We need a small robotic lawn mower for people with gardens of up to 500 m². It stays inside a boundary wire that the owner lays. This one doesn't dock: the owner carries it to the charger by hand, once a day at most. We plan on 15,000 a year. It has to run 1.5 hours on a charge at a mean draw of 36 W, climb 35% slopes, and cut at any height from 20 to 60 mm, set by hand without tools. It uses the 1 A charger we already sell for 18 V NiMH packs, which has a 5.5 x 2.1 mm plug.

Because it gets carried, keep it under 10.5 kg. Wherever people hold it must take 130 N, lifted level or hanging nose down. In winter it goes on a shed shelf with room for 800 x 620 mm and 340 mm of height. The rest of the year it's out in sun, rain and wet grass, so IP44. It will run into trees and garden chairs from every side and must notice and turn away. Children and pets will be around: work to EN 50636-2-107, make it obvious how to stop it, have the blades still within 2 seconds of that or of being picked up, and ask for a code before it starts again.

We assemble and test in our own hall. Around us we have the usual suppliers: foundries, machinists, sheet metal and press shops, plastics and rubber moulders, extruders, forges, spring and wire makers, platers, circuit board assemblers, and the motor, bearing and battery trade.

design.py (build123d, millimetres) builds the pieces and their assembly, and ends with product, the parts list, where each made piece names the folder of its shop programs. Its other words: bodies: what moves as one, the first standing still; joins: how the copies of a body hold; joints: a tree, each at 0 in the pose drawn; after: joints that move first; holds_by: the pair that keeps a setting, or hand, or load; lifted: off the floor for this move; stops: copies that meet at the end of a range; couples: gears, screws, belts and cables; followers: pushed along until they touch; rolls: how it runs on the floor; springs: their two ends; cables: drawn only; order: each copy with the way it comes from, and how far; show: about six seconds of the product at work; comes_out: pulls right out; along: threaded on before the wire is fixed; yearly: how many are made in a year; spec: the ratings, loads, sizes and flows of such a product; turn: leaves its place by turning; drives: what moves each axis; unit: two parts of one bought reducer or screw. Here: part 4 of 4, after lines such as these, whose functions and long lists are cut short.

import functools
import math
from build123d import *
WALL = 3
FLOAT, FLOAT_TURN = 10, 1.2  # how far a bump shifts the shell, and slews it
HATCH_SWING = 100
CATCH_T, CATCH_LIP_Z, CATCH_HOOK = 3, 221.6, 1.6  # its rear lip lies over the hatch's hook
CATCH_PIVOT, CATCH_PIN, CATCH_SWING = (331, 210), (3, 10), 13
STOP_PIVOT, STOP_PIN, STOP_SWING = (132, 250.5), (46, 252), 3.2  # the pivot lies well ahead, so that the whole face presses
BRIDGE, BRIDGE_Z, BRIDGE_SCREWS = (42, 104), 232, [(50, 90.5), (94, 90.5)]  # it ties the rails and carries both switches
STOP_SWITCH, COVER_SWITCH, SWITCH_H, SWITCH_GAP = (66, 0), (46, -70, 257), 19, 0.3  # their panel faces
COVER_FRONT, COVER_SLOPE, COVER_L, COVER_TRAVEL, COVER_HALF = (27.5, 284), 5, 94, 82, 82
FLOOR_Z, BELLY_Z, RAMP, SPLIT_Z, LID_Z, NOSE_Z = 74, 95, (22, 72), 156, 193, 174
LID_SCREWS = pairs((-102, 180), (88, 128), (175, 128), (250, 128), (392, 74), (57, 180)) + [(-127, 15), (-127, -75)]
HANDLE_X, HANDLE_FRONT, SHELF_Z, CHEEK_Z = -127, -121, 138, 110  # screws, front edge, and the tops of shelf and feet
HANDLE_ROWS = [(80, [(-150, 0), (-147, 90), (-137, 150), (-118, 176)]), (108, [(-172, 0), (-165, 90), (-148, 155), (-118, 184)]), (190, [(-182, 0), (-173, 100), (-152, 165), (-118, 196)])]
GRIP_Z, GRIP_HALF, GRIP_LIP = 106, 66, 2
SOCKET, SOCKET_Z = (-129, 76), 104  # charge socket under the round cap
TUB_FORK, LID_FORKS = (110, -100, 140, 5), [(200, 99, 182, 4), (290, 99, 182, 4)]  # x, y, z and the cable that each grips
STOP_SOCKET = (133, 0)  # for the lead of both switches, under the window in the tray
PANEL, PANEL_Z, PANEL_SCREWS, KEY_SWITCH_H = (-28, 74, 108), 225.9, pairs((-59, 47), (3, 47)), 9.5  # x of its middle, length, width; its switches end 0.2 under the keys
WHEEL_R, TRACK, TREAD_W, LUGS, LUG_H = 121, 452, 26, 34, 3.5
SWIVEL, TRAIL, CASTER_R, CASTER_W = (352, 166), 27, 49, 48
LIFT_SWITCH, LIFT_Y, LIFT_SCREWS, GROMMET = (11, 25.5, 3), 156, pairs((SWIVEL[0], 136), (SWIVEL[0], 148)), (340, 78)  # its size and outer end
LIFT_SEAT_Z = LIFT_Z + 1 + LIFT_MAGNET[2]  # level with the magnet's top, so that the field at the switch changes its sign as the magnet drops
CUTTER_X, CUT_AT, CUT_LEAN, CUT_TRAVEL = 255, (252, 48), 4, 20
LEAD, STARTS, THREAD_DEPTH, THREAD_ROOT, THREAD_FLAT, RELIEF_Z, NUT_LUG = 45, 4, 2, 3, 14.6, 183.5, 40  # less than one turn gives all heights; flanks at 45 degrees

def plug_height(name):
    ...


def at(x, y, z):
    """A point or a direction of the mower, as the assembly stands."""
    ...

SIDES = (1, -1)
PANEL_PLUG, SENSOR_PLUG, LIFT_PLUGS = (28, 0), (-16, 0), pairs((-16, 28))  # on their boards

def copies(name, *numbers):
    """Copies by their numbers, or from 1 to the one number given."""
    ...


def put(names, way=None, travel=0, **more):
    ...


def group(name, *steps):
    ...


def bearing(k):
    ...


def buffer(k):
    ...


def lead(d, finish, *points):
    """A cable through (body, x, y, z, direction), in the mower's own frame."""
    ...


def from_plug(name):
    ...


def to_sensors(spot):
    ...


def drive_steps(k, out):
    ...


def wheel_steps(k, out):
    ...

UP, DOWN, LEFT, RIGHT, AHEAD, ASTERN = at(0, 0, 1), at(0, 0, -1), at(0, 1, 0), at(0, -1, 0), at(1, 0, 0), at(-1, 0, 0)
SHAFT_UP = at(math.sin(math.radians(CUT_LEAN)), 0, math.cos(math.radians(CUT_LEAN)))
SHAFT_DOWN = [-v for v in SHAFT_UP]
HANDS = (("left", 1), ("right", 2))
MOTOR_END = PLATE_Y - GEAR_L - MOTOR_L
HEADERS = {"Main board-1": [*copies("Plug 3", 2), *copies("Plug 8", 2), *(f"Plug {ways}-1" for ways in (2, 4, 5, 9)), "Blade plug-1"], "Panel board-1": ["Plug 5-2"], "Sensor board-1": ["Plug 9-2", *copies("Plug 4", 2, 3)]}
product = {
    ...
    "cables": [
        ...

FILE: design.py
        lead(3, "black rubber", from_plug("J3"), ("chassis", -58, 102, 167, (0, 1, 0)), ("chassis", -80, 114, 164, (-1, 0, -0.1)), ("chassis", -98, 95, 155, (-0.4, -1, -0.4)), ("chassis", -122, 77, 140, (-1, -0.2, -1)), ("chassis", *SOCKET, SOCKET_Z + 13, (0, 0, -1))),
        *[lead(5, "yellow plastic", from_plug(j), ("chassis", -35, s * 76, 162, (1, 0, -0.3)), ("chassis", 4, s * 82, 142, (0.3, s * 0.3, -1)), ("chassis", 2, s * MOTOR_END, WHEEL_R - 8, (0, s, 0))) for j, s in (("J4", 1), ("J5", -1))],
        lead(5, "blue plastic", from_plug("J6"), ("chassis", 20, -58, 162, (1, -0.3, -0.1)), ("chassis", *TUB_FORK[:3], (1, 0, 0)), ("chassis", 150, -45, 148, (0.1, 1, 0)), ("cutter", 200, 0, 155, (1, 0, 0)), ("cutter", 215, 0, 155, (1, 0, 0)),
             ("cutter", 230.5, 0, 138, (0, 0, -1)), ("cutter", 233, 0, 111.5, (0, 0, -1))),
        lead(3, "black rubber", from_plug("J7"), ("chassis", 100, 7, 165, (1, 0, -0.1)), ("chassis", 140, 7, 142, (0, 0, -1)), ("chassis", 105, 4, 118, (-1, 0, 0)), ("chassis", 70, 0, 135, (0, 0, 1)), ("chassis", 110, -3, 152, (1, 0, 0.1)), ("chassis", *STOP_SOCKET, LID_Z - 9, (0, 0, 1))),
        lead(4, "light grey plastic", from_plug("J8"), ("chassis", 85, -27, 162, (1, 0, -0.1)), ("chassis", 122, -27, 138, (0, 0, -1)), ("chassis", 85, -22, 118, (-1, 0, 0)), ("chassis", 25, -14, 160, (-0.7, 0.1, 1)),
             ("chassis", PANEL[0] + PANEL_PLUG[0], 0, PANEL_Z - plug_height("Plug 5"), (0, 0, 1))),
        lead(4, "light grey plastic", from_plug("J9"), ("chassis", 100, 42, 163, (1, 0, -0.1)), ("chassis", 140, 44, 140, (0, 0, -1)), ("chassis", 105, 52, 118, (-1, 0.2, 0)), ("chassis", 70, 66, 138, (0, 0.3, 1)), ("chassis", 130, 94, 170, (1, 0.2, 0.2)),
             *(("chassis", x, y, z, (1, 0, 0)) for x, y, z, _ in LID_FORKS), ("chassis", 312, 92, 160, (0, -0.4, -1)), ("chassis", 318, 40, 126, (0.2, -1, -0.2)), to_sensors(SENSOR_PLUG)),
        *[lead(3, "black rubber", ("chassis", SWIVEL[0], s * (LIFT_Y - LIFT_SWITCH[1]), LIFT_SEAT_Z + 1.6, (0, -s, 0)), ("chassis", 350, s * 113, 178, (-0.1, -s * 0.4, 1)), ("chassis", 344, s * 93, 190, (-0.3, -s, 0)),
               ("chassis", GROMMET[0], s * GROMMET[1], NOSE_Z + 2, (0, 0, -1)), ("chassis", GROMMET[0], s * GROMMET[1], NOSE_Z - 8, (0, 0, -1)), ("chassis", 340, s * 50, 133, (0, -s, 0)), to_sensors((LIFT_PLUGS[0][0], -s * LIFT_PLUGS[0][1]))) for s in SIDES],
        lead(3, "black rubber", ("chassis", STOP_SOCKET[0] - 20, 1.6, LID_Z + 16.6, (-1, 0, 0)), ("chassis", 98, 22, 206, (0, 1, -0.2)), ("shell", 80, 42, 201, (-1, 0, 0)), ("shell", 66, 16, 200, (0, -1, 0)), ("shell", *STOP_SWITCH, BRIDGE_Z - 18, (0, 0, 1))),
        lead(3, "black rubber", ("chassis", STOP_SOCKET[0] - 20, -1.6, LID_Z + 16.6, (-1, 0, 0)), ("chassis", 92, -22, 204, (-0.6, -1, -0.1)), ("shell", 72, -52, 202, (0, -1, 0)), ("shell", STOP_SWITCH[0] + 20, COVER_SWITCH[1], BRIDGE_Z - 10, (0, 0, 1)),
             ("shell", STOP_SWITCH[0] + 20, COVER_SWITCH[1], BRIDGE_Z + 4, (0, 0, 1)), ("shell", COVER_SWITCH[0] + 18, *COVER_SWITCH[1:], (-1, 0, 0))),
    ],
    "order": [
        put("Lower chassis-1"), put(bearing(1), DOWN, 15), put(bearing(3), DOWN, 15), put(copies("Bearing spacer", 2), UP, 40), put(bearing(2), UP, 20), put(bearing(4), UP, 20), put(copies("Guide rod", 2), UP, 65),
        put("Sealing washer-2", ASTERN, 10), put("Cable gland-1", ASTERN, 25), put("Gland nut-1", AHEAD, 12), put("Charge socket-1", DOWN, 25), put("Socket nut-1", UP, 55), put("Socket cap-1", DOWN, 15),
        group("handle", put("Handle-1"), put("Main switch-1", ASTERN, 30), put("Grip strip-1", DOWN, 30)), put("@handle", ASTERN, 50), put(copies("Handle screw", 4), DOWN, 20),
        group("cutter", put("Motor holder-1"), put("Guide bush-1", DOWN, 10), put("Guide bush-2", UP, 10), put("Face ring-1", UP, 90), put(["Blade motor stator-1", "Blade motor rotor-1"], path=[[3 * v for v in SHAFT_UP], [0, 0, 130]]), put(copies("Motor screw", 4), SHAFT_DOWN, 20), put("Height nut-1", UP, 15), put(copies("Nut screw", 4), UP, 20)),
        put("@cutter", UP, 165), put("Height screw-1", UP, 35, lead=LEAD, at=at(CUTTER_X, 0, 0)), put("O-ring-1", UP, 15),
        put("Bellows-1", DOWN, 90), put("Bellows ring-1", DOWN, 80), put(copies("Ring screw", 4), DOWN, 50), put("Lower tie-1", in_place="tied"),
        *drive_steps(1, LEFT), *drive_steps(2, RIGHT),
        put("Battery-1", UP, 85), group("retainer", put("Battery retainer-1"), put("Battery pad-1", DOWN, 10)), put("@retainer", UP, 75), put(copies("Retainer screw", 2), UP, 80),
        group("main board", put("Main board-1"), put(HEADERS["Main board-1"], AHEAD, 10)), put("@main board", UP, 85), put("Chassis seal-1", UP, 10),
        group("panel", put("Panel board-1"), put(HEADERS["Panel board-1"], DOWN, 10)), group("sensors", put("Sensor board-1"), put(HEADERS["Sensor board-1"], DOWN, 10)),
        group("lid", put("Upper chassis-1"), put(copies("M5 insert", 2), UP, 55), put("@panel", DOWN, 80), put("@sensors", DOWN, 20), put(copies("Board screw", 6), DOWN, 80), put("Keypad-1", UP, 10), put(["Sealing washer-1", "Socket seal-1"], UP, 10),
              put(["Stop socket-1", "Breather-1"], UP, 15), put(["Socket nut-2", "Panel nut-3"], DOWN, 45), put(copies("Grommet", 2), UP, 10), put(copies("Lift switch", 2), UP, 10), put(copies("Switch screw", 4), UP, 15)),
        put("@lid", UP, 60), put(copies("Lid screw", len(LID_SCREWS) + 2), UP, 20), put("Height knob-1", UP, 15), put("Knob screw-1", UP, 20),
        *wheel_steps(1, LEFT), *wheel_steps(2, RIGHT),
        group("disc", put("Blade disc-1"), put(copies("M4 insert", 3), SHAFT_DOWN, 10), put("Disc hub-1", SHAFT_UP, 25), put(copies("Disc screw", 3), SHAFT_DOWN, 15), put(copies("Blade", 3), SHAFT_DOWN, 5), put(copies("Blade screw", 3), SHAFT_DOWN, 12)),
        put("@disc", SHAFT_DOWN, 35), group("skid bearing", put("Skid housing-1"), put(bearing(9), SHAFT_DOWN, 12)), put("@skid bearing", SHAFT_DOWN, 15), put("Shaft washer-1", SHAFT_DOWN, 5), put("Shaft screw-1", SHAFT_DOWN, 12),
        put("Skid plate-1", SHAFT_DOWN, 10), put(copies("Skid screw", 4), SHAFT_DOWN, 15), put(buffer(1), UP, 55), put(buffer(2), UP, 55),
        group("bridge", put("Stop bridge-1"), put(["Stop switch-1", "Stop plunger-1"], UP, 25), put("Panel nut-1", DOWN, 20), put(["Stop switch-2", "Stop plunger-2"], ASTERN, 25), put("Panel nut-2", AHEAD, 20), put(copies("Stop spring", 2), UP, 10)),
        # The bridge comes straight up with its springs on their pips, and its screws make the controls one unit; clips keep hinge arms and hatch springs on
        group("controls", put("Left rail-1"), put("Stop button-1", RIGHT, 10), put("Keypad cover-1", RIGHT, 10), put("Right rail-1", RIGHT, 15), put("@bridge", DOWN, 60), put(copies("Bridge screw", 4), DOWN, 25), put(copies("Cover spring", 2), DOWN, 15),
              *(step for (hand, k), way in zip(HANDS, (LEFT, RIGHT)) for step in (put(f"Hinge arm-{k}", way, 35), put(f"{hand.title()} hatch spring-1", way, 30), put(f"Push washer-{k + 6}", way, 10)))),
        group("catch", put("Catch holder-1"), put("Catch spring-1", UP, 10), put("Catch-1", UP, 15), put("Catch pin-1", LEFT, 15), put("Catch pin-2", RIGHT, 15)),
        group("shell", put("Shell-1"), put(copies("M5 insert", 3, 4), DOWN, 12), put(copies("Magnet", 2), DOWN, 10), put(buffer(3), DOWN, 12), put(buffer(4), DOWN, 12), put("Rear bumper-1", ASTERN, 40),
              put("@catch", UP, 25), put(copies("Catch screw", 2), UP, 20), put("Hatch-1", path=[at(-CATCH_HOOK - 0.3, 0, 0.25), at(0, 0, 40)]), put("@controls", DOWN, 100), put(copies("Shell screw", 7), DOWN, 20), put(copies("Hinge screw", 4), DOWN, 40)),
        put("Stop plug-1", UP, 12), put("@shell", UP, 220), put(copies("M5 washer", 2), UP, 25), put(copies("Mount screw", 2), UP, 35), put(copies("M5 washer", 3, 4), DOWN, 10), put(copies("Mount screw", 3, 4), DOWN, 15),
    ],
    "show": [
        {"move": {"catch": CATCH_SWING}, "seconds": 0.2}, {"move": {"hatch": HATCH_SWING}, "seconds": 0.6}, {"move": {"height knob": 120}, "seconds": 0.7}, {"move": {"hatch": 0}, "seconds": 0.7},
        {"move": {"catch": 0, "stop button": STOP_SWING}, "seconds": 0.15}, {"move": {"keypad cover": COVER_TRAVEL}, "seconds": 0.4}, {"move": {"stop button": 0}, "seconds": 0.15},
        {"move": {"roll": 600, "blade disc": -3600, "skid plate": 3500}, "seconds": 1.8, "steady": True},
        {"move": {"shell float.slide": -FLOAT}, "seconds": 0.15}, {"move": {"shell float.slide": 0, "roll": 350, "blade disc": -6120, "skid plate": 5950, "left swivel": 180, "right swivel": 180}, "seconds": 1.2, "steady": True},
        {"move": {"stop button": STOP_SWING}, "seconds": 0.15}, {"move": {"keypad cover": 0}, "seconds": 0.3}, {"move": {"stop button": 0}, "seconds": 0.15},
    ],
    "spec": {"size": [550, 710, 300], "grams": 9200, "volts": 18, "watts": 36, "run_hours": 1.5, "ip": 44,
             "loads": [{"on": "Handle-1", "newtons": 130, "way": UP, "at": at(-145, 0, SHELF_Z - WALL)}, {"on": "Handle-1", "newtons": 130, "way": ASTERN, "at": at(HANDLE_ROWS[1][1][0][0] + WALL, 0, GRIP_Z + 6)}],  # lifted, and carried nose down, with a jolt
             "work": [{"drive": "height knob", "by": "hand", "out": "cutting height", "travel": 2 * CUT_TRAVEL, "newtons": 20}]},
}
